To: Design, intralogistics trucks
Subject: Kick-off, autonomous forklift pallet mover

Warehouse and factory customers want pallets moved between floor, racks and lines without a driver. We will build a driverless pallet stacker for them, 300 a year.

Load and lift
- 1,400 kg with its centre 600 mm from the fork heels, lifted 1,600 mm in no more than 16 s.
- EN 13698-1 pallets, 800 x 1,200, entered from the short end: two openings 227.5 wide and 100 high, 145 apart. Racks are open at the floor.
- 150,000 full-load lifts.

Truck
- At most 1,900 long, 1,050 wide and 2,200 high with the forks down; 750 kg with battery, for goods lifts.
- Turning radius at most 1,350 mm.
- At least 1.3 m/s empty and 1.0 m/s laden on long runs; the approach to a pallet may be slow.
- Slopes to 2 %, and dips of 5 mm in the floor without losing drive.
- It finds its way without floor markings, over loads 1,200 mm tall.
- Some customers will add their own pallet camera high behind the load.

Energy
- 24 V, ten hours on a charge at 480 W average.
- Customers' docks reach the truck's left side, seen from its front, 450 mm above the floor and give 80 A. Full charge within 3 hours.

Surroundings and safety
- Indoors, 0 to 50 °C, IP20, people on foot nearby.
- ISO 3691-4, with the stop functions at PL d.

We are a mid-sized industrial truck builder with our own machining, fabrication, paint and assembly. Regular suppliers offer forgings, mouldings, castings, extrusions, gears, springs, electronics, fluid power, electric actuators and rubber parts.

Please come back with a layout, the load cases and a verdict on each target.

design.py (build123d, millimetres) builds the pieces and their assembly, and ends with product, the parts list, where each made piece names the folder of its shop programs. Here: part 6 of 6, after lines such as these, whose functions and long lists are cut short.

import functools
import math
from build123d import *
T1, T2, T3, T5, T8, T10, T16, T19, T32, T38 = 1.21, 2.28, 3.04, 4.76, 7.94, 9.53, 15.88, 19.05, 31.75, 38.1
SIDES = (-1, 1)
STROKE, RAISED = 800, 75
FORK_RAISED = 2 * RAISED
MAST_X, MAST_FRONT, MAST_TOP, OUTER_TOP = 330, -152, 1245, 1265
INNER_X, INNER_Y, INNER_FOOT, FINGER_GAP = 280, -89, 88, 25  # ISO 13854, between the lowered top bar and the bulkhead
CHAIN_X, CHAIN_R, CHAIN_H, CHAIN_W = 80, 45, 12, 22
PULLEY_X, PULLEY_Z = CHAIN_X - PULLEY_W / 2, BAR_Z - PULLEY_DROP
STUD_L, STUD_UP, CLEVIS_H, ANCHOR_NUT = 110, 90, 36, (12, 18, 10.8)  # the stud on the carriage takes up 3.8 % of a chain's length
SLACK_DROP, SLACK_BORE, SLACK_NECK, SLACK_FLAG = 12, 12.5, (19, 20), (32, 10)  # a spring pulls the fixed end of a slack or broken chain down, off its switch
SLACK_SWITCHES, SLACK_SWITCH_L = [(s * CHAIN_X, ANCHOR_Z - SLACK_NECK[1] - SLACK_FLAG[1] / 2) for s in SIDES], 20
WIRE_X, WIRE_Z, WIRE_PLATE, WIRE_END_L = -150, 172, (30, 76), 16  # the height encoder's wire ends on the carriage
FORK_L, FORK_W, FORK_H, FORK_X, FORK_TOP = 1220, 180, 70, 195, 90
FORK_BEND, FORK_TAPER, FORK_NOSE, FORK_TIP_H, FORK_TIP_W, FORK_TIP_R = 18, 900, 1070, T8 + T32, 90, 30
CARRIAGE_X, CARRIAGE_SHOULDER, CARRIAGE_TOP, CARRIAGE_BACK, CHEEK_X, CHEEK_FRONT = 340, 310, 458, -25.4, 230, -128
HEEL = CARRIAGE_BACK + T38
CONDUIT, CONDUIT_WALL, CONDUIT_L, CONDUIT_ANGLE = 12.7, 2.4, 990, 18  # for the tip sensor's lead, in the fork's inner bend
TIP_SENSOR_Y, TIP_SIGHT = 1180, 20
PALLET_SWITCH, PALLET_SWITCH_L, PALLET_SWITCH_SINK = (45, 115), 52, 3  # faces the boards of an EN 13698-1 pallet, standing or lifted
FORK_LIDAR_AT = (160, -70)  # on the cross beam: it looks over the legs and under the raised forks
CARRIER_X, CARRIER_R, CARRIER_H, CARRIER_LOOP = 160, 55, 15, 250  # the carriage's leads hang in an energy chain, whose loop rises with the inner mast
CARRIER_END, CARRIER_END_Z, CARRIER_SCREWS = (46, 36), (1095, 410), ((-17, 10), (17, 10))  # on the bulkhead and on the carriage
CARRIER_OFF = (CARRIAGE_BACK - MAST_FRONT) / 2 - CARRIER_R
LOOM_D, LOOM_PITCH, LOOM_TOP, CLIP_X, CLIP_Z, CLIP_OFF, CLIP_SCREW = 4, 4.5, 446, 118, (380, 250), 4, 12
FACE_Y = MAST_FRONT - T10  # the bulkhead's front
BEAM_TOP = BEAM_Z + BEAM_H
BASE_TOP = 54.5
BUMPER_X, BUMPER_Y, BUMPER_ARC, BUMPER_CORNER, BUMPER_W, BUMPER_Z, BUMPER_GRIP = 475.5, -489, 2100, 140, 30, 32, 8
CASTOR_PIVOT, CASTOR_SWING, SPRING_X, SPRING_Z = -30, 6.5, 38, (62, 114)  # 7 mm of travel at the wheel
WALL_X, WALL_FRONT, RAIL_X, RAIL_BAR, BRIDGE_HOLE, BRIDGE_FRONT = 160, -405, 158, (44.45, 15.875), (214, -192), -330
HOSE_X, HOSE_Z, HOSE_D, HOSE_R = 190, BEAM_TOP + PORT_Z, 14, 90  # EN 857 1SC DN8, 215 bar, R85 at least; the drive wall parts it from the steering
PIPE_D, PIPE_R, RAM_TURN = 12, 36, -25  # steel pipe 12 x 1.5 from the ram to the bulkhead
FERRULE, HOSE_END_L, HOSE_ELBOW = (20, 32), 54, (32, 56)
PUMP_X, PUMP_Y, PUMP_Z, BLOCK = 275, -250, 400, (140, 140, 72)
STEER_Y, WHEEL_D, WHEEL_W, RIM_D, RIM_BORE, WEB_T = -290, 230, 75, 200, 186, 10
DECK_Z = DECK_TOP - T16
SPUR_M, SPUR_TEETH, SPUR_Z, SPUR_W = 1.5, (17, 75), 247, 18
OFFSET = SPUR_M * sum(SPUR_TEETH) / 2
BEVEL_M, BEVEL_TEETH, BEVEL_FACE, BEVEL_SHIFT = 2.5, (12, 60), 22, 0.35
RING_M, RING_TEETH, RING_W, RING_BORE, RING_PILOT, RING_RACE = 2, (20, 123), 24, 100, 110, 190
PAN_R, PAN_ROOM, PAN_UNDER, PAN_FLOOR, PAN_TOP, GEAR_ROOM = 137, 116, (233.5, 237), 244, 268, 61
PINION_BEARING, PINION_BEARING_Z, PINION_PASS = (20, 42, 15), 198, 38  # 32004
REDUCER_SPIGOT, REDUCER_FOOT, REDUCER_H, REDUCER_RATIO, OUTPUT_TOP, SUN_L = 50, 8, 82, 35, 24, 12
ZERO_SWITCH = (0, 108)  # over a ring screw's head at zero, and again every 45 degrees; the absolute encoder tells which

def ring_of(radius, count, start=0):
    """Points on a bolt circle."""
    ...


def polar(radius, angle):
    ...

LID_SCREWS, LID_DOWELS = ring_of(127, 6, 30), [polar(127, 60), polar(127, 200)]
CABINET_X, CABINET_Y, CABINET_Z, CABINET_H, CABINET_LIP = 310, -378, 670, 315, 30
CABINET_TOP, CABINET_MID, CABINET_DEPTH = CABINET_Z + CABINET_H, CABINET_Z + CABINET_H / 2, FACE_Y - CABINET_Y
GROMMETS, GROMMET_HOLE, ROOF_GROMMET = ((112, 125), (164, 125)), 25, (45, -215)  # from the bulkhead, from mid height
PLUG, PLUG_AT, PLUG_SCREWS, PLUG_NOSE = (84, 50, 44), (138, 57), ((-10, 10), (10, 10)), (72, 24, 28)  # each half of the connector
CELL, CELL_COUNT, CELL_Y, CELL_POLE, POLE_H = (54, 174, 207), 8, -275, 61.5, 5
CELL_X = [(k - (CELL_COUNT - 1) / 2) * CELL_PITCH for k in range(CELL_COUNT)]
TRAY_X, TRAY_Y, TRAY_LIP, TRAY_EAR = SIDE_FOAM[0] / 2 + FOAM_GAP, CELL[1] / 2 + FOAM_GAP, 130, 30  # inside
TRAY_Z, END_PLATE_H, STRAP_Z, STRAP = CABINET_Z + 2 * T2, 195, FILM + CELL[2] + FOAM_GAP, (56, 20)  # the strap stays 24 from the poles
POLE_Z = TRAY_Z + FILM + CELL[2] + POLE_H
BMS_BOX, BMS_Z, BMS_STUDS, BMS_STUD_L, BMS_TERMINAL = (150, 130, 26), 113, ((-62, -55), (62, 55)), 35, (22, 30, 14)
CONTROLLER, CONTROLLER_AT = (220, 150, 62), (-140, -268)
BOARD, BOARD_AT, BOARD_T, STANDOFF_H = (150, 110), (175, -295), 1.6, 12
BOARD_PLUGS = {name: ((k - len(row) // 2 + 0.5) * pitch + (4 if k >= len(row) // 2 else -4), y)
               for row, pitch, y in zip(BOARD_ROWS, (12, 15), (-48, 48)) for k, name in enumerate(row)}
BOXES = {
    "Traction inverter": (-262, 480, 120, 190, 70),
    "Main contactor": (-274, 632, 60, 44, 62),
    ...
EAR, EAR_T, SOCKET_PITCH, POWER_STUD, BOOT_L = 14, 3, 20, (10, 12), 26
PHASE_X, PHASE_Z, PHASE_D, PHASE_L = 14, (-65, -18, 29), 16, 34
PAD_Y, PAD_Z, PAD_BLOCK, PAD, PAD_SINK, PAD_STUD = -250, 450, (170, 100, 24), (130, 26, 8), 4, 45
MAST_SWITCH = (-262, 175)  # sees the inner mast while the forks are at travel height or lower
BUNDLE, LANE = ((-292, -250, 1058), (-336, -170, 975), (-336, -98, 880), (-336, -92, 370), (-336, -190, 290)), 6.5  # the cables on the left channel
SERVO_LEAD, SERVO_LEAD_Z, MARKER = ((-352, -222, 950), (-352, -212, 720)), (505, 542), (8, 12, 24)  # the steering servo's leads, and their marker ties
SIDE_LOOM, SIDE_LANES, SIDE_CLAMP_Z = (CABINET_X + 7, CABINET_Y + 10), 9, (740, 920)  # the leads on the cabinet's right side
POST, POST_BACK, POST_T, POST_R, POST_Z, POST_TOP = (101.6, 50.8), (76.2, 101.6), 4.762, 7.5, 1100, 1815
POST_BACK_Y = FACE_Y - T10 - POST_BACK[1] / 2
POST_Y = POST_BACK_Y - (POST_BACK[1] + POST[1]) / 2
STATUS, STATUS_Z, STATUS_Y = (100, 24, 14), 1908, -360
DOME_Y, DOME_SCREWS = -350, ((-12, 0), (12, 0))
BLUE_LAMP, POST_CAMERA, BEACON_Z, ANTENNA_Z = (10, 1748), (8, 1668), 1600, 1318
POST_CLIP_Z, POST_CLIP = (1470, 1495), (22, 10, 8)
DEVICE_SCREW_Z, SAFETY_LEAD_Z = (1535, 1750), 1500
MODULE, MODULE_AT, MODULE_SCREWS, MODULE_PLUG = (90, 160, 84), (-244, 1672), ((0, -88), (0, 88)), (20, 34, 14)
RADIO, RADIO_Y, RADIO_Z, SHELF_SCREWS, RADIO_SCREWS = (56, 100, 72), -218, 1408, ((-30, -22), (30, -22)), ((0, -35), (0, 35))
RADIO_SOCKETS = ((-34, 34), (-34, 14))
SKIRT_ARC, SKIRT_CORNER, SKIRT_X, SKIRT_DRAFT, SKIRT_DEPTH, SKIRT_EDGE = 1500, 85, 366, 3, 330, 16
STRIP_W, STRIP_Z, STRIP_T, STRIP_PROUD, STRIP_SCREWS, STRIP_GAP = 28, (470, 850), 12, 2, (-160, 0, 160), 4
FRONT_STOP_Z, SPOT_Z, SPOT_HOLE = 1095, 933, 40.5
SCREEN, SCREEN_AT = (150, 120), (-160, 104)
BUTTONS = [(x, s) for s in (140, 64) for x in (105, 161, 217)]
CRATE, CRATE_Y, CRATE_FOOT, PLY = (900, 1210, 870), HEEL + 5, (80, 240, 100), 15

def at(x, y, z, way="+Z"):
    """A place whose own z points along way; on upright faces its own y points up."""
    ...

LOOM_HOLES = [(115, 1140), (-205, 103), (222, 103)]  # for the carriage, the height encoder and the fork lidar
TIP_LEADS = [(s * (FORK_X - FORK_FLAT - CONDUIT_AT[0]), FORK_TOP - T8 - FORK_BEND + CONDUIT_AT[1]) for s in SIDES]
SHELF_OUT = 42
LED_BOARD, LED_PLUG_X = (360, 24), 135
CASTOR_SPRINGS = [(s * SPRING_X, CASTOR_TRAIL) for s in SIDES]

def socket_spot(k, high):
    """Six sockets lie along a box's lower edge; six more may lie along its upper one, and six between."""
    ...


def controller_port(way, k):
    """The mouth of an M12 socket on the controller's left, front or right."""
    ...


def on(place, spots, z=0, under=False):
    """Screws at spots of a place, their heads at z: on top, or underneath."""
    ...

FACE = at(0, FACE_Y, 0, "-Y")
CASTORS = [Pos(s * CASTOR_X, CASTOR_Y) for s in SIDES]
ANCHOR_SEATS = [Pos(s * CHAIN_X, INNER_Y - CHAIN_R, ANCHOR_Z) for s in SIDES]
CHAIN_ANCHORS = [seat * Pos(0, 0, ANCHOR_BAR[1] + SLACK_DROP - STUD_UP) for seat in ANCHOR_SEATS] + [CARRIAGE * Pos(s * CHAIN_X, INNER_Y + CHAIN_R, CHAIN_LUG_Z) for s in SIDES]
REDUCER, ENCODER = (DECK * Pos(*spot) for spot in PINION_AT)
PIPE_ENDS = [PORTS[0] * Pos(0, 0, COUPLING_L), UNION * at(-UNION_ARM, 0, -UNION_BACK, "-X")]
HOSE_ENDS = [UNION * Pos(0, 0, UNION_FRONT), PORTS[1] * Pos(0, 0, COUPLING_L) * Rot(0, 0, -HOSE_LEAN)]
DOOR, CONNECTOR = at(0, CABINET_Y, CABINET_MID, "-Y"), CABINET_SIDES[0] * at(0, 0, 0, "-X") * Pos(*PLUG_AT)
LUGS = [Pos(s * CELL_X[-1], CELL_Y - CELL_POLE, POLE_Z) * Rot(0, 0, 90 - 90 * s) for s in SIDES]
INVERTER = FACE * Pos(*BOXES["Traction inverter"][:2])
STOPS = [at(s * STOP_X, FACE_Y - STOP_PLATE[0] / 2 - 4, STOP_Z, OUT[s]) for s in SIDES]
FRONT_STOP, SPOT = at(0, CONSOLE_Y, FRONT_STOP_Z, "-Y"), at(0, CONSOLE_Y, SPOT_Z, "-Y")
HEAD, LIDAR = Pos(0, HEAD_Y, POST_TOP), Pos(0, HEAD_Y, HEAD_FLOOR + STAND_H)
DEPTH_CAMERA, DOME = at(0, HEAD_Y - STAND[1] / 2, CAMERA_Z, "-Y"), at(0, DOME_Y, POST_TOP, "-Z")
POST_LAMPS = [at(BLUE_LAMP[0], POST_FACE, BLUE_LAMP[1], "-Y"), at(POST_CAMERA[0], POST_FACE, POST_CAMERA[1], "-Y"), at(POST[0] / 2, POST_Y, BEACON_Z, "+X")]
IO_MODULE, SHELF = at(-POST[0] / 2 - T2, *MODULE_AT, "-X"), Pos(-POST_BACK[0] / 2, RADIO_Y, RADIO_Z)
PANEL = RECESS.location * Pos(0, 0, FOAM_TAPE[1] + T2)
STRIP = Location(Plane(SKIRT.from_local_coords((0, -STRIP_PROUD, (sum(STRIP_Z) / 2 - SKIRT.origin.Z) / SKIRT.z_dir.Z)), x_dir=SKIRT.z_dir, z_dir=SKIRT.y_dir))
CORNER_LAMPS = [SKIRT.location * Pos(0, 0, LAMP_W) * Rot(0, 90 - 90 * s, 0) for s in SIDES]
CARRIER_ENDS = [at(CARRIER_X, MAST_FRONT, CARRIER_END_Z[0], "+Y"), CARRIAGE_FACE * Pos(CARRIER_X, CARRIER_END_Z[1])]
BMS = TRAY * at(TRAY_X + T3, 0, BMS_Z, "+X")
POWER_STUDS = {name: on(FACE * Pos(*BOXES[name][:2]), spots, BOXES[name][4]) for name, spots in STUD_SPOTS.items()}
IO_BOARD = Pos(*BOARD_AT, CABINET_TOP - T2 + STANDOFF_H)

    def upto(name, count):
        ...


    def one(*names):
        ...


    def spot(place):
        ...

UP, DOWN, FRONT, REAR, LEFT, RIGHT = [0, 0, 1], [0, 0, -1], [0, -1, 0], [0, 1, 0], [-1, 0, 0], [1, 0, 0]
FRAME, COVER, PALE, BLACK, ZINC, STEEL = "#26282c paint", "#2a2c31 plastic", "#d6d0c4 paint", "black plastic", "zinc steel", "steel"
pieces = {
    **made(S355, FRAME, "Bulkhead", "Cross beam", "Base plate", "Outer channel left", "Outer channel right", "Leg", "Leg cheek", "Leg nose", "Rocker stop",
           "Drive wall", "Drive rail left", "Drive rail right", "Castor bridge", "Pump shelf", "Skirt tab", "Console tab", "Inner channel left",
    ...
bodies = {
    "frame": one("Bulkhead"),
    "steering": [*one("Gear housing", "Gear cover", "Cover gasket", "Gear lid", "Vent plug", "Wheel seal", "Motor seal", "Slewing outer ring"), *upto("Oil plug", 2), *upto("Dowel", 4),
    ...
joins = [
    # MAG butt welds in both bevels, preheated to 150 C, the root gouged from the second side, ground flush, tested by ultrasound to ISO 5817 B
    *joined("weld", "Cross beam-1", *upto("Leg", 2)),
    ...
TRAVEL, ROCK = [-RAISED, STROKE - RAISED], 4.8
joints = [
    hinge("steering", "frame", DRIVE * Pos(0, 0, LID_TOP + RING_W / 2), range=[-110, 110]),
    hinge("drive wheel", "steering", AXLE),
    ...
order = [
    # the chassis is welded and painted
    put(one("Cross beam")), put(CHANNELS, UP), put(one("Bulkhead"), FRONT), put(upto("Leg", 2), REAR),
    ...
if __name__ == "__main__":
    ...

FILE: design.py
    def run(d, *corners, finish="black rubber", radius=0, body="frame"):
        """A cable along straight runs, bent round each corner."""
        points = [Vector(p) for p in corners]
        legs = [b - a for a, b in zip(points, points[1:])]
        ways = [leg.normalized() for leg in legs]
        reach = [0, *(math.tan(math.radians(a.get_angle(b)) / 2) for a, b in zip(ways, ways[1:])), 0]
        marks = [(points[0], ways[0])]
        for k in range(1, len(legs)):
            r = min(radius or 5 * d, *(legs[j].length / (reach[j] + reach[j + 1]) for j in (k - 1, k)))
            a, b = ways[k - 1], ways[k]
            crown = points[k] + (b - a).normalized() * r * (math.hypot(1, reach[k]) - 1)
            marks += [(points[k] - a * r * reach[k], a), *[(crown, (a + b).normalized())] * (reach[k] > 0.5), (points[k] + b * r * reach[k], b)]
        marks.append((points[-1], ways[-1]))
        marks = marks[:1] + [mark for last, mark in zip(marks, marks[1:]) if (mark[0] - last[0]).length > 0.5]
        return {"d": d, "finish": finish, "through": [[body, [round(v, 2) for v in p], [round(v, 4) for v in w]] for p, w in marks]}

    def over_pulley(x, fixed, moving):
        """Joins a run up the frame and a run down the carriage over a pulley of the inner mast."""
        arc = [["mast", [x, INNER_Y - y, RAISED + PULLEY_Z + z], [0, z / CHAIN_R, y / CHAIN_R]] for y, z in ring_of(CHAIN_R, 8)[:5]]
        return {**fixed, "through": fixed["through"] + arc + moving["through"]}

    def out_of(place, length):
        """From a socket straight out."""
        return [place.position, (place * Pos(0, 0, length)).position]

    def socket(name, k, length=24):
        x, z, _, h, deep = BOXES[name]
        return out_of(FACE * Pos(x, z) * Pos(*socket_spot(k, h), deep + 10), length)

    def relay(k, length=20):
        """Into a socket of the safety relays."""
        return socket("Safety relays", k, length)[::-1]

    def stud(place, y):
        """From a power stud straight out, as far as y."""
        tip = (place * Pos(0, 0, POWER_STUD[1])).position
        return [tip, (tip.X, y, tip.Z)]

    def lug(place, x, z):
        """A further lead's end, on that side of a power stud."""
        return (place * Pos(x, z, 6)).position

    def port(side, k, length=20):
        return out_of(Pos(*CONTROLLER_AT, CABINET_TOP) * controller_port(side, k), length)

    def header(name, length=34):
        return out_of(IO_BOARD * Pos(*BOARD_PLUGS[name], BOARD_T), length)

    def lane(route, x=0, y=0, z=0):
        return [Vector(p) + Vector(x, y, z) for p in route]

    def down_the_mast(k):
        """The tied bundle on the left channel."""
        return lane(BUNDLE, -LANE * (k % 3), LANE * (k // 3), -6 * (k % 3))

    def beside_cabinet(k, top=CABINET_TOP + 15, foot=CABINET_Z - 9, back_to=0):
        """Down the cabinet's right side, which leaves its door free, and back under its floor as far as x = back_to."""
        x, y = SIDE_LOOM[0], SIDE_LOOM[1] + LANE * k
        return [(x - 30, y, top), (x, y, top), (x, y, foot), *[(back_to, y, foot)] * bool(back_to)]

    def along_the_roof(k):
        """From one of the four sockets at the right of the controller's front to lane k beside the cabinet."""
        start = port("-Y", 5 + k, 38 - LANE * k)
        return [*start, (255, start[1].Y, start[1].Z)]

    def down_the_right(k):
        return lane([(186, -372, 440), (214, -356, 372), (214, -356, 215)], 0, LANE * k)

    def riser(k):
        """Down between the inverter and the drive unit."""
        return lane([(-195, -221, 580), (-195, -221, 400), (-213, -232, 345), (-213, -232, 290)], 5.5 * (k % 2), 5.5 * (1 - k // 2))

    def from_module(v, depth, x, foot, k):
        """From a terminal of the safety module in a loop through the grommet and down inside the post."""
        u, w = polar(5.5, 72 * k)
        return [*out_of(IO_MODULE * at(MODULE[0] / 2 + 14, v, depth, "+X"), 22), (x, -322, foot), (x, RADIO_Y + u, foot - 12), (-60, RADIO_Y + u, SAFETY_LEAD_Z + w),
                (w - 14, RADIO_Y + u, SAFETY_LEAD_Z + w), (w - 14, RADIO_Y + u, 1074 + u)]

    def button_back(place, x, length):
        return out_of(place * Pos(x, 0, -36) * Rot(180, 0, 0), length)

    def round_the_loop(x, fixed, moving):
        """Joins a run down the bulkhead and a run up the carriage through the energy chain's loop."""
        arc = [["mast", [x, (MAST_FRONT + CARRIAGE_BACK) / 2 - y, RAISED + CARRIER_LOOP - z], [0, z / CARRIER_R, -y / CARRIER_R]] for y, z in ring_of(CARRIER_R, 8)[:5]]
        return {**fixed, "through": fixed["through"] + arc + moving["through"]}

    def carriage_lead(k, start, down, *rest):
        """From the controller through the bulkhead and lane k of the energy chain, then down the carriage's clips at x = down."""
        (hole, high), aside = LOOM_HOLES[0], k * LOOM_PITCH
        x, front, hanging, rising, clipped = CARRIER_X + aside, -180 - aside, MAST_FRONT + CARRIER_OFF, CARRIAGE_BACK - CARRIER_OFF, CARRIAGE_BACK - CLIP_OFF
        fixed = run(LOOM_D, *start, (start[-1].X, front, start[-1].Z), (hole, front, start[-1].Z), (hole, front, high + aside), (hole, hanging + 6, high + aside),
                    (x, hanging, high + aside), (x, hanging, CARRIER_END_Z[0] - CARRIER_END[1] / 2), radius=13)
        moving = run(LOOM_D, *lane([(x, rising, CARRIER_END_Z[1] - CARRIER_END[1] / 2), (x, rising, LOOM_TOP + aside), (CLIP_X + 20, clipped, LOOM_TOP + aside), (down, clipped, LOOM_TOP + aside),
                                    (down, clipped, CLIP_Z[1] - 15), *rest], z=FORK_RAISED), body="carriage", radius=12.5)
        return round_the_loop(x, fixed, moving)

    def slack_switch(k):
        return out_of(FACE * Pos(*SLACK_SWITCHES[k], SLACK_SWITCH_L + 6 - T10), 13)[::-1]

    def from_plug(cable):
        """Its first point is on the battery plug."""
        return {**cable, "through": [["battery plug", *cable["through"][0][1:]], *cable["through"][1:]]}

    GREY, RED, CHAIN_STEEL = "#9a9c9e plastic", "#c4202c rubber", "blackened steel"
    FUSE, CONTACTOR, SECOND, CHARGE, PUMP_FUSE, PUMP_CONTACTOR, (MINUS, PLUS) = POWER_STUDS.values()
    HOSE_TOP, BMS_LUG = (HOSE_ENDS[1] * Pos(0, -HOSE_ELBOW[1], HOSE_ELBOW[0])).position, (BMS * Pos(-CELL_POLE, BMS_TERMINAL[1] / 2, BMS_BOX[2] + BMS_TERMINAL[2] / 2)).position
    SIGNAL = [INVERTER * Pos(46, v, BOXES["Traction inverter"][4] + 18) for v in (-60, -40, -20)]
    BOOTS = [INVERTER * Pos(PHASE_X, v, BOXES["Traction inverter"][4] + PHASE_L - 12) * Rot(0, 0, 32) * Rot(0, -90, 0) * Pos(0, 0, 44) for v in PHASE_Z]
    LEAD_Y, LEAD_Z, LEAD_X = [FACE_Y - y for y, _ in GROMMETS], CABINET_MID + GROMMETS[0][1] + 1.5, -CABINET_X - PLUG[2] / 2
    PLUG_TOP, PLUG_FOOT, SERVO = CONNECTOR.position.Z + PLUG[1] / 2, CONNECTOR.position.Z - 1.5 * PLUG[1] - 20, REDUCER.position - Vector(30, 0, 0)
    BMS_X, BMS_TOP, RADIO_PLUGS = TRAY_X + T3 + BMS_BOX[2] / 2, TRAY_Z + BMS_Z + BMS_BOX[1] / 2, on(SHELF * at(-SHELF_OUT - RADIO[0] / 2, 0, 0, "-X"), RADIO_SOCKETS, 28)

    # Supply: eight LiFePO4 cells, 25.6 V and 210 Ah, through the 300 A battery management, the 320 A connector and the 250 A fuse, in 50 mm2.
    #   The worst case is 251 A for seconds: traction peak 190, steering peak 50, logic 8, coils 3. Pulling the connector leaves the whole truck dead.
    # The pads charge it at 80 A through the charge contactor, which the controller closes only at the dock; elsewhere they are dead.
    # Drive rail, 24 V and 250 A behind two contactors in series: traction inverter (78 A rated, 190 A peak) and pump motor (130 A, 35 mm2).
    #   The pump has its own 150 A fuse, and a third contactor in series with its starter; its thermal switch opens the starter's coil.
    #   The controller holds the inverter to 50 A while the pump runs. The inverter's key input precharges the rail before the contactors close.
    # Branch fuses: 40 A behind the contactors for the steering drive (2 x 6 mm2); ahead of them 20 A for the converter (2 x 2.5 mm2) and 7.5 A for the coil rail.
    # Coil rail, 24 V and 3 A from the battery (2 x 1.5 mm2), through volt-free contacts of the safety relays: brake 36 W, three contactors 12 W each.
    # Logic rail, 24 V from the 300 W converter, which gives 240 W at 50 C and which the left key switch turns on: controller (which feeds its sensors and the screen),
    #   network switch (which feeds lidar, cameras and radio), interface board (which feeds safety module and relays).
    #   It carries 175 W at most: electronics 107, lamps and sounder 26, lowering valve 18, starter 12, encoders and switches 12.
    #   The board carries 3.3 A of its 4 A, and its 9 A plug to the safety module 2 A.
    # The circuit is insulated from the frame. Leads that end on a stud are single cores; the other cables have two cores or more.
    # Traction inverter: three phases and motor encoder. Steering drive: servo and its encoder.
    # Controller, by CAN: inverter, steering drive, steering and height encoders, battery management, interface board. By its inputs: desk buttons,
    #   zero, pallet and slack switches, fork tip sensors. By Ethernet and USB: scanners, fork lidar, depth camera, screen, network switch.
    #   A slack switch that loses its flange shuts the lowering valve and bars travel until both chains are taut.
    # Interface board: eleven switched outputs for charge contactor, pump starter, lowering valve, sounder and lamps. It has no part in the stop circuit.
    #   Only the lamps and the sounder share a plug, with one pin-out; every other lead has a latching plug that fits no other socket on the board.
    # Stop circuit, ISO 3691-4 PL d, every input on two channels with test pulses. Safety module: both scanners, the three stop buttons, the start button as reset.
    #   Safety relays, on its bus: bumper, mast switch, traction, steering and height encoders, and the three contactors' mirror contacts, which must open before a reset.
    #   Their outputs: each contactor's coil, the inverter's safe torque off and key input, the spring brake (1.5 A, both poles), the supply of starter and valve.
    #   A scanner opens the pump's contactor and starter at once, ramps the truck down, then takes torque and brake off.
    #   A button, the bumper, overspeed, or forks that still rise 0.2 s after a stop, do all that at once and open both main contactors.
    #   The pump's contactor also opens if the forks haven't risen for 2 s, so the pump can't run on against its relief valve.
    #   Speed and steering angle choose the scanners' fields. Forks first, or with the forks or the mast above travel height, more than 0.3 m/s is overspeed.
    cables = [
        *[over_pulley(s * CHAIN_X, *(run(CHAIN_H, *out_of(a * Pos(0, 0, STUD_UP + CLEVIS_H), 20)[::step], finish=CHAIN_STEEL, body=body)
                                     for a, step, body in ((CHAIN_ANCHORS[k], 1, "frame"), (CHAIN_ANCHORS[k + 2], -1, "carriage")))) for k, s in enumerate(SIDES)],
        # the height encoder's wire
        {"d": 1, "finish": "stainless steel", "through": [["frame", [WIRE_X, INNER_Y, BEAM_TOP + 62], UP], ["carriage", [WIRE_X, INNER_Y, FORK_RAISED + WIRE_Z - WIRE_END_L], UP]]},
        # the pressure line, bought made up: a hose from the power unit to the bulkhead, and a steel pipe from there to the ram
        run(HOSE_D, (HOSE_ENDS[0] * Pos(0, 0, HOSE_END_L)).position, (HOSE_X, HOSE_TOP.Y, HOSE_Z), HOSE_TOP, radius=HOSE_R),
        run(PIPE_D, *out_of(PIPE_ENDS[0], (PIPE_ENDS[1].position - PIPE_ENDS[0].position).Y / math.sin(math.radians(RAM_TURN))), PIPE_ENDS[1].position, finish=ZINC, radius=PIPE_R),
        round_the_loop(CARRIER_X, *(run(CARRIER_H, *out_of(end * at(0, -CARRIER_END[1] / 2, CARRIER_OFF, "-Y"), 10)[::step], finish=BLACK, body=body)
                                    for end, step, body in zip(CARRIER_ENDS, (1, -1), ("frame", "carriage")))),
        # battery and drive rail
        run(12, *out_of(LUGS[0] * at(32, 0, 7, "+X"), 30), (-264, LEAD_Y[1], LEAD_Z), (LEAD_X, LEAD_Y[1], LEAD_Z), (LEAD_X, LEAD_Y[1], PLUG_TOP), radius=37),
        run(12, (LUGS[1] * Pos(32, 0, 7)).position, (BMS_LUG.X, BMS_LUG.Y, POLE_Z + 7), BMS_LUG, radius=37),
        run(12, (BMS_X, -234, BMS_TOP), (BMS_X, -234, LEAD_Z), (-205, -234, LEAD_Z), (-270, LEAD_Y[0], LEAD_Z), (LEAD_X, LEAD_Y[0], LEAD_Z), (LEAD_X, LEAD_Y[0], PLUG_TOP), radius=37),

        from_plug(run(12, (LEAD_X, LEAD_Y[1], PLUG_FOOT), (LEAD_X, LEAD_Y[1], FUSE[0].position.Z), *stud(FUSE[0], -335)[::-1], radius=37)),
        run(12, *stud(FUSE[1], -286), *stud(SECOND[0], -286)[::-1], finish=RED, radius=37),
        run(12, *stud(SECOND[1], -312), *stud(CONTACTOR[1], -312)[::-1], radius=37),
        run(12, *stud(CONTACTOR[0], -294), *stud(PLUS, -294)[::-1], radius=37),
        from_plug(run(12, (LEAD_X, LEAD_Y[0], PLUG_FOOT), (LEAD_X, LEAD_Y[0], 690), (MINUS.position.X - 8, -296, 615), *stud(MINUS, -296)[::-1], radius=37)),
        run(10, lug(PLUS, 5, 0), (-205, -240, 560), (-150, -244, 572), (-102, -242, 574), (-50, -204, 578), (PUMP_FUSE[1].position.X, -204, 578), lug(PUMP_FUSE[1], 0, 5)),
        run(10, *stud(PUMP_FUSE[0], -284), *stud(PUMP_CONTACTOR[1], -284)[::-1], finish=RED, radius=34),
        run(10, *stud(PUMP_CONTACTOR[0], -296), (172, -296, 500), (180, -250, 600), (219, -250, 600), radius=34),
        run(10, lug(MINUS, 0, 5), (MINUS.position.X, -240, 590), (-150, -246, 586), (-102, -242, 588), (-50, -204, 592), (60, -204, 604), (160, -250, 620), (219, -250, 620), radius=32),
        *[run(3, (CELL_X[0], pole, POLE_Z + 3), (CELL_X[0], y, POLE_Z + 4), (CELL_X[-1] - 24, y, POLE_Z + 4), (200, y, 912), (BMS_X - 9, y, 912), (BMS_X - 9, y, BMS_TOP), finish=RED)
          for pole, y in ((CELL_Y + s * (CELL_POLE - 7), CELL_Y + s * (CELL_POLE - 17)) for s in SIDES)],
        # charging
        run(8, (-321, PAD_Y - PAD_STUD, PAD_Z + 28), (-321, PAD_Y - PAD_STUD, 515), (-318, -242, 528), lug(MINUS, -4, -4), radius=26),
        run(8, (-321, PAD_Y - PAD_STUD, PAD_Z - 28), (-321, PAD_Y - PAD_STUD, 385), (-322, -220, CHARGE[0].position.Z), lug(CHARGE[0], -5, 0), radius=26),
        run(8, lug(CHARGE[1], 5, 0), (-222, -214, 341), (-196, -210, 385), (-196, -210, 572), (-222, -206, 612), (-216, -204, FUSE[1].position.Z), lug(FUSE[1], -5, 0), radius=26),
        run(4, *header("charge", 58), (-30, -300, 1054), (-270, -190, 1054), (-315, -174, 1000), (-315, -174, 720), (-339, -172, 660), (-339, -150, 600), (-339, -150, 370), (-320, -185, 325), (-287, -185, 325)),
        # feeds of the fuse block
        run(6, lug(PLUS, 4, -4), (-215, -240, 537), *socket("Branch fuses", 1, 38)[::-1], finish=RED, radius=19),
        run(6, lug(MINUS, 2, -5), (-284, -254, 532), *socket("Branch fuses", 2, 52)[::-1], radius=19),
        run(5, lug(SECOND[0], 0, -5), (-114, -230, 570), *socket("Branch fuses", 3, 24)[::-1], finish=RED, radius=16),
        *[run(10, *out_of(boot, 22), (-304, -254 - 12 * k, 270), (-226, -254 - 12 * k, 270), (-226, -254 - 12 * k, 345), (-178, -254 - 12 * k, 405),
              (-170, -246 - 12 * k, 462 + 25 * k), (-103, -246 - 12 * k, 462 + 25 * k), radius=36) for k, boot in enumerate(BOOTS)],
        run(5, *out_of(SIGNAL[1], 60), (-215, -300, 596), (-140, -298, 600), (-80, STEER_Y - 6, 612), (-29, STEER_Y - 6, 612), finish=GREY),  # motor encoder
        # steering
        run(8, *socket("Branch fuses", 4, 36), (-150, -262, 575), (-330, -260, 592), (-328, -228, 660), (-324, -205, 1000), (-292, -258, 1078), *socket("Steering drive", 0, 36)[::-1], radius=26),
        run(8, *socket("Steering drive", 1, 46), (-300, -272, 1085), (-342, -205, 940), (-342, -225, 700), (-346, -290, 560), *[(x, SERVO.Y, SERVO_LEAD_Z[0]) for x in (-250, SERVO.X)], radius=60),
        run(7, *socket("Steering drive", 2, 58), (-300, -286, 1110), *SERVO_LEAD, (-340, -300, 590), *[(x, SERVO.Y, SERVO_LEAD_Z[1]) for x in (-250, SERVO.X)], finish=GREY, radius=70),
        run(5, *socket("Steering drive", 3, 22), (-195, -249, 1060), (-282, -249, 1060), *port("-X", 5, 26)[::-1], finish=GREY),
        run(6, *port("-X", 3, 62), (-340, -238, 930), (-342, -242, 700), (-352, -275, 545), (-280, -322, 530), *out_of(SIGNAL[0], 72)[::-1], finish=GREY, radius=40),
        run(5, *along_the_roof(1), *beside_cabinet(1, back_to=ENCODER.position.X), *out_of(ENCODER * Pos(0, 0, 52), 80)[::-1], radius=16),
        run(4, *along_the_roof(0), *beside_cabinet(0, back_to=100), (76, -300, 645), (50, -192, 630), (0, STEER_Y + ZERO_SWITCH[1], 520), (0, STEER_Y + ZERO_SWITCH[1], DECK_Z + 39), radius=14),
        # logic rail
        run(6, *socket("Branch fuses", 5, 22), (-50, -223.5, 537), (-50, -178, 560), (-50, -178, 657), (320, -178, 657), (320, -185, 990), (310, -245, 1051), *socket("Converter", 5, 28)[::-1], radius=22),
        run(6, *socket("Converter", 4, 30), *header("supply", 20)[::-1]),
        run(6, *socket("Converter", 0, 22), (60, -238, 1051), *port("+X", 6, 50)[::-1]),
        run(5, *socket("Converter", 3, 20), *socket("Network switch", 3, 25)[::-1]),
        run(5, *socket("Network switch", 0, 44), (70, -255, 1075), *port("+X", 5, 62)[::-1], finish=GREY),
        run(5, *header("CAN", 46), (90, -268, 1042), *port("+X", 4, 76)[::-1], finish=GREY),
        run(5, (BMS_X, ROOF_GROMMET[1], BMS_TOP), (BMS_X, ROOF_GROMMET[1], 925), (*ROOF_GROMMET, 925), (*ROOF_GROMMET, 1036), (45, -284, 1036), *port("+X", 3, 30)[::-1], finish=GREY),
        # stop circuit: one cable with both channels goes from button to button
        run(5, *button_back(STOPS[1] * Pos(0, 0, 1), 0, 18), (285, -300, 1130), (200, -395, FRONT_STOP_Z), *button_back(FRONT_STOP, 4, 40)[::-1], radius=16),
        run(5, *button_back(FRONT_STOP, -4, 40), (-200, -395, FRONT_STOP_Z), (-285, -300, 1130), *button_back(STOPS[0] * Pos(0, 0, 1), 4, 18)[::-1], radius=16),
        run(5, *from_module(54, 60, -124, 1535, 2), (-40, -236, 1064), (-130, -246, 1140), (-285, -246, 1140), *button_back(STOPS[0] * Pos(0, 0, 1), -4, 18)[::-1], radius=16),
        run(4, *from_module(18, 20, -82, 1530, 4), (60, -250, 1082), (200, -350, 1110), *button_back(PANEL * Pos(*BUTTONS[5]), 5, 24)[::-1], radius=16),
        run(5, *from_module(-18, 40, -102, 1515, 3), (-130, -198, 1066), (-318, -189, 1062), (-349, -177, 1020), *down_the_mast(2)[1:], (-344, -232, 232), *relay(0, 24), radius=18),
        run(5, *header("safe", 76), (-30, -290, 1072), *down_the_mast(0), (-326, -236, 270), *relay(6, 24), radius=16),
        run(5, (BUMPER_W - BUMPER_X, -168, BASE_TOP + 3), (-250, -168, BASE_TOP + 3), (-218, -170, BASE_TOP + 3), (-218, -189, 100), (-218, -189, 170), (-218, -238, 170), *relay(4, 22), radius=16),
        run(4, *out_of(FACE * Pos(*MAST_SWITCH, 37 - T10), 46), *relay(2, 18)),
        run(4, (CONTACTOR[0].position.X + 30, -178, 632), (-224, -178, 632), (-216, -190, 596), *riser(2), *relay(8, 16), radius=13),
        run(4, (SECOND[0].position.X - 30, -178, 632), (-156, -178, 632), (-160, -200, 600), *riser(3), *relay(11, 16), radius=13),
        run(4, (PUMP_CONTACTOR[0].position.X - 30, -172, 420), (-140, -172, 430), (-182, -212, 430), *riser(1)[1:], (-186, -236, 270), *relay(17, 20), radius=13),
        run(5, (-160, -180, 523), (-160, -180, 495), (-180, -232, 460), *riser(7)[1:], *relay(16, 34), finish=RED, radius=16),  # supply of the brake and the contactors' coils
        run(5, (-63, STEER_Y, 578), (-120, STEER_Y, 578), (-170, -262, 604), (-195, -226.5, 604), *riser(4)[1:], *relay(9, 22), radius=16),  # brake
        run(5, (-29, STEER_Y + 6, 624), (-70, STEER_Y + 6, 624), (-84, -268, 600), (-160, -256, 600), (-189.5, -226.5, 598), *riser(5)[1:], *relay(10, 22), finish=GREY, radius=16),  # traction encoder
        run(5, *out_of(SIGNAL[2], 46), (-248, -300, 370), (-276, -244, 340), *relay(7, 26), radius=16),  # inverter
        run(5, ENCODER.position + (0, -29, 24), ENCODER.position + (0, -62, 24), (-200, -401, 361), (-214, -366, 330), (-214, -366, 226), (-202, -300, 216), *relay(5, 30), radius=18),
        run(5, (WIRE_X - 30, -98, 108), (-204, -98, 108), (-206, -150, 108), (-210.5, -188.5, 108), (-210.5, -188.5, 180), (-210.5, -248, 180), (-240, -248, 190), *relay(3, 31), radius=16),  # height encoder
        run(4, *button_back(PANEL * Pos(*BUTTONS[3]), 5, 30), (150, -340, 1100), *socket("Converter", 2, 56)[::-1]),
        # scanners, sensors and lift
        run(6, *port("-X", 6, 66), *down_the_mast(1)[1:], (-300, -345, 200), (-304, -354, 138), radius=40),
        run(6, *along_the_roof(3), *beside_cabinet(3, back_to=186), *down_the_right(0), (304, -354, 190), (304, -354, 138), radius=18),
        run(5, *port("-X", 2, 30), *down_the_mast(3)[1:], (-326, -200, 163), (-240, -202, 163), (-210, -195, 163), (-210, -195, 103), (-202, -140, 103), (-200, -105, 103), (WIRE_X - 30, -105, 103), radius=16),
        run(5, *along_the_roof(2), *beside_cabinet(2, back_to=176), (176, -350, 480), *down_the_right(3)[:2], (214, -336.5, 165), (*BRIDGE_HOLE, 165), (*BRIDGE_HOLE, 130), (218, -192, 100), (218, -144, 100),
            (207, -130, 95), (207, -86, 95), (FORK_LIDAR_AT[0] + 26, -86, 95), finish=GREY, radius=16),
        run(5, *header("pump", 30), (215, -322.5, 1026), *beside_cabinet(7, 1020, 625, PUMP_X), (PUMP_X, PUMP_Y - 56, 625), radius=16),
        run(5, *header("valve", 24), (225, -331, 1020), *beside_cabinet(6, 1020, 600), (PUMP_X + 20, -346, 540), (PUMP_X + 20, -346, PUMP_Z + T10 + 66), radius=16),
        run(4, *port("-X", 4, 14), (-270, CONTROLLER_AT[1], 1035), (-270, -191, 1035), *slack_switch(0), radius=13),
        run(4, *port("-X", 0, 14), (-270, -186, 1020), (50, -191, 1020), *slack_switch(1), radius=13),
        *[carriage_lead(-s, start, s * (CLIP_X + LOOM_PITCH / 2), (x, -33, z), (x, HEEL + CONDUIT_L + 10, z),
                        (s * FORK_X, HEEL + FORK_NOSE + 15, FORK_TOP - 15), (s * FORK_X, HEEL + TIP_SENSOR_Y - 16, FORK_TOP - 15))
          for s, (x, z), start in zip(SIDES, TIP_LEADS, (port("+X", 7, 20), port("-X", 1, 20)))],
        carriage_lead(0, port("+X", 8, 13), CLIP_X - LOOM_PITCH / 2, (114, -33, 150), (100, -63, PALLET_SWITCH[1] + 10), (PALLET_SWITCH[0], -63, PALLET_SWITCH[1]),
                      (PALLET_SWITCH[0], HEEL - PALLET_SWITCH_SINK - PALLET_SWITCH_L - 6, PALLET_SWITCH[1])),
        # lamps, sounder and desk
        run(5, *header("left lamp", 74), (-30, -308, 1070), *down_the_mast(4), (-330, -300, 195), (CORNER_LAMPS[0] * Pos(SKIRT_X + 4.5, 140)).position),
        run(5, *header("right lamp", 20), *beside_cabinet(5, 1016, back_to=186), *down_the_right(2), (300, -336, 206), (352, -334, 184), (CORNER_LAMPS[1] * Pos(SKIRT_X + 4.5, 140)).position, radius=16),
        run(4, *header("strip", 30), (24, CABINET_Y - 16, 1026), (24, CABINET_Y - 16, 815), *out_of(STRIP * Pos(LED_PLUG_X, 0, STRIP_T + STRIP_GAP + BOARD_T), 22)[::-1], radius=13),
        run(4, *header("spot", 36), (60, -412, 1032), *out_of(SPOT * Pos(0, 0, -36) * Rot(180, 0, 0), 26)[::-1]),
        run(4, *header("sounder", 36), (205, -316, 1032), *beside_cabinet(8, 1020, back_to=200), (200, -186, 650), (200, -186, 600), (180, -186, 600), radius=14),
        run(6, *out_of(PANEL * Pos(*SCREEN_AT, -20) * Rot(180, 0, 0), 30), (-190, -420, 1080), *port("-Y", 0, 60)[::-1]),
        *[run(4, *out_of(PANEL * Pos(*spot, -36) * Rot(180, 0, 0), 16), (spot[0] - 40, -362 - 5 * k, 1085), (10, -362 - 5 * k, 1060),
              *(port("+X", k, 34) if k < 2 else [*port("-Y", 6 - k, 22), (-90 - 16 * k, -371, 1030 + 3 * k)])[::-1]) for k, spot in enumerate(BUTTONS)],
        run(LOOM_D, *lane([(9, 0, BEACON_Z - 15), (9, 0, 1545), (POST_CLIP[2] / 2, 0, 1515), (POST_CLIP[2] / 2, 0, 1064)], POST[0] / 2, POST_Y), *header("green lamp", 68)[::-1], finish=GREY, radius=13),
        # inside the post
        run(6, LIDAR.position, LIDAR.position - (0, 0, 14), (0, POST_BACK_Y - 20, 1830), (0, POST_BACK_Y - 20, 1072), (105, -262, 1072), *socket("Network switch", 1, 54)[::-1], finish=GREY, radius=20),
        run(4, *out_of(DEPTH_CAMERA * Rot(180, 0, 0), 32), (0, POST_Y - 4, 1075), *port("+X", 2, 22)[::-1]),
        run(4, *out_of(DOME * Rot(180, 0, 0), 17), (68, DOME_Y, 1832), (68, POST_Y + 6, 1836), (8, POST_Y + 6, 1836), (8, POST_Y + 6, 1080), (120, -285, 1080), *socket("Network switch", 2, 62)[::-1], radius=13),
        run(4, *out_of(POST_LAMPS[1] * Rot(180, 0, 0), 18), (22, POST_Y - 7, 1070), (140, -295, 1070), *socket("Network switch", 4, 70)[::-1], radius=13),
        run(3, (POST_BACK[0] / 2 - 6, POST_BACK_Y, ANTENNA_Z), (14, POST_BACK_Y, ANTENNA_Z), (14, POST_BACK_Y, 1086), (100, -232, 1086), (120, -238, 1130), *socket("Network switch", 5, 26)[::-1]),
        run(4, (0, STATUS_Y, STATUS_Z), (0, -340, STATUS_Z), (-68, -335, 1900), (-68, POST_Y + 6, 1840), (-8, POST_Y + 6, 1840), (-8, POST_Y + 6, 1056), *header("status lamp", 60)[::-1], radius=13),
        run(4, *out_of(POST_LAMPS[0] * Rot(180, 0, 0), 16), (-22, POST_Y - 9, 1690), (-22, POST_Y - 9, 1048), *header("blue lamp", 52)[::-1], radius=13),
        # the loops of the devices on the post: the scanners' safety outputs, which come up inside it, a link between the module's slices, its supply and the radio's leads
        run(5, *from_module(54, 30, -96, 1548, 0), (-130, -190, 1066), (-318, -182, 1058), (-349, -170, 1020), *down_the_mast(5)[1:], (-345, -290, 215), (-311, -361, 205), (-311, -361, 138), finish=GREY, radius=18),
        run(5, *from_module(18, 50, -110, 1525, 1), (30, -358, 1012), (255, -358, 1008), *beside_cabinet(4, 1008, back_to=186), *down_the_right(1)[:2], (222, -349.5, 230), (311, -361, 205), (311, -361, 138), radius=16),
        run(5, *out_of(IO_MODULE * at(MODULE[0] / 2 + 14, -18, 66, "+X"), 22), (-128, -322, 1540), (-128, -215, 1540), (-128, -215, MODULE_AT[1] - 68)),
        run(6, *out_of(IO_MODULE * at(MODULE[0] / 2 + 14, -54, 20, "+X"), 24), (-70, -322, 1500), (-160, -225, 1505), *out_of(RADIO_PLUGS[0], 36)[::-1], radius=24),
        run(5, *out_of(RADIO_PLUGS[1], 24), (-160, -192, 1380), (-50, -197, 1342), (-50, -197, 1086), (60, -197, 1086), (110, -240, 1140), *socket("Network switch", 0, 24)[::-1], radius=16),
        run(6, *out_of(IO_MODULE * at(MODULE[0] / 2 + 14, -54, 44, "+X"), 34), (-100, -290, 1490), (-150, -235, 1470), (-140, -205, 1385), (-50, -205, 1335), (-50, -205, 1078), (60, -226, 1064),
            *header("module", 80)[::-1], radius=24),
    ]

    product = {
        "name": "Driverless pallet stacker, autonomous forklift robot for 1400 kg",
        "yearly": 300,
        "pieces": pieces,
        "bodies": bodies,
        "joins": joins,
        "joints": joints,
        "couples": [
            {"follows": "pinion shaft", "drive": "drive wheel", "ratio": BEVEL_TEETH[1] / BEVEL_TEETH[0], "between": one("Bevel pinion", "Crown wheel")},
            {"follows": "traction rotor", "drive": "pinion shaft", "ratio": -SPUR_TEETH[1] / SPUR_TEETH[0], "between": one("Motor pinion", "Spur wheel")},
            *[{"follows": name, "drive": "steering", "ratio": -RING_TEETH[1] / RING_TEETH[0], "between": [f"Steering pinion-{k}", "Slewing outer ring-1"]}
              for k, name in ((1, "steering pinion"), (2, "encoder pinion"))],
            {"follows": "steering rotor", "drive": "steering pinion", "ratio": REDUCER_RATIO, "between": one("Steering servo rotor", "Steering output"), "unit": True},
            {"follows": "lift", "drive": "mast", "ratio": 1, "cable": True},
        ],
        "stops": [*[{"joint": "mast", "at": end, "between": one("Ram rod", "Ram barrel")} for end in TRAVEL],
                  *[{"joint": f"chain end {k}", "at": end, "between": [f"{name}-{k}", f"Anchor block-{k}"]} for k in (1, 2) for end, name in ((0, "Anchor sleeve"), (-SLACK_DROP, "Chain anchor"))],
                  *[{"joint": f"rocker {k}", "at": end, "between": [f"Rocker plate-{2 * k}", f"Rocker stop-{k}"]} for k in (1, 2) for end in (-ROCK, ROCK)],
                  *[{"joint": f"castor arm {k}", "at": end, "between": [f"Castor arm-{k}", f"Castor fork-{k}"]} for k in (1, 2) for end in (0, CASTOR_SWING)]],
        # the castors' are of wire 4, 7 coils, 62 long when free: 450 N each as fitted; the anchors' give 92 N taut and 46 N dropped
        "springs": [{"copy": f"Castor spring-{2 * k + n + 1}", "from": [f"castor arm {k + 1}", spot(castor * Pos(*seat, SPRING_Z[0]))], "to": [f"castor {k + 1}", spot(castor * Pos(*seat, SPRING_Z[1]))]}
                    for k, castor in enumerate(CASTORS) for n, seat in enumerate(CASTOR_SPRINGS)]
        + [{"copy": f"Anchor spring-{k + 1}", "from": ["frame", spot(seat)], "to": [f"chain end {k + 1}", spot(seat * Pos(0, 0, -SLACK_NECK[1]))]} for k, seat in enumerate(ANCHOR_SEATS)],
        "drives": [
            # 5.66 N m through 22:1 at 95 %
            {"joint": "drive wheel", "by": one("Traction motor stator", "Traction motor rotor"), "rated": 118, "peak": 288, "speed": 750, "brake": True, "with": "steering"},
            # 1.27 N m through 35:1 and 6.15:1 at 86 %; the servo drive holds the peak to what the reducer's 14 mm shaft bears
            {"joint": "steering", "by": one("Steering servo", "Steering servo rotor"), "rated": 235, "peak": 380, "speed": 84},
            {"joint": "mast", "by": one("Ram barrel", "Ram rod"), "rated": 32000, "peak": 35000, "speed": 58, "brake": True},
        ],
        # the load's centre lies midway between both forks, 600 from the heels
        "tools": [{"on": "Fork-1", "at": [-FORK_X, HEEL + 600, FORK_TOP + FORK_RAISED], "payload_kg": 1400}],
        "rolls": {"along": FRONT, "driven_by": "drive wheel",
                  "wheels": [["drive wheel", "Drive tyre-1"], *[[f"load wheel {k}", f"Load wheel-{k}"] for k in range(1, 5)], *[[f"castor wheel {k}", f"Castor wheel-{k}"] for k in (1, 2)]]},
        "tolerances": {
            "Gear housing": {"general": "ISO 2768-mK", "datums": [[0, PAN_R - 4, PAN_TOP], [OFFSET, 0, PINION_BEARING_Z + 5]],
                             "features": [{"at": [*dowel, PAN_TOP - 4], "position": 0.03} for dowel in LID_DOWELS]},
            "Gear lid": {"general": "ISO 2768-mK", "datums": [[0, PAN_ROOM, 0], [OFFSET, 0, 5]], "features": [{"at": [*dowel, 4], "position": 0.03} for dowel in LID_DOWELS]},
        },
        "carries": [{"on": upto("Fork", 2), "newtons": 13700}],
        "cables": cables,
        "order": order,
        "show": [{"move": {"drive wheel": 360}, "seconds": 1.5}, {"move": {"mast": STROKE - RAISED}, "seconds": 2}, {"move": {"steering": 90}, "seconds": 0.8},
                 {"move": {"steering": 0}, "seconds": 0.7}, {"move": {"mast": (CRATE_FOOT[2] - FORK_TOP) / 2 - RAISED}, "seconds": 2}],
        "spec": {"grams": 680000, "size": [951, 1722, 1998], "volts": 24, "watts": 480, "run_hours": 10, "ip": 20, "celsius": [0, 50]},
    }
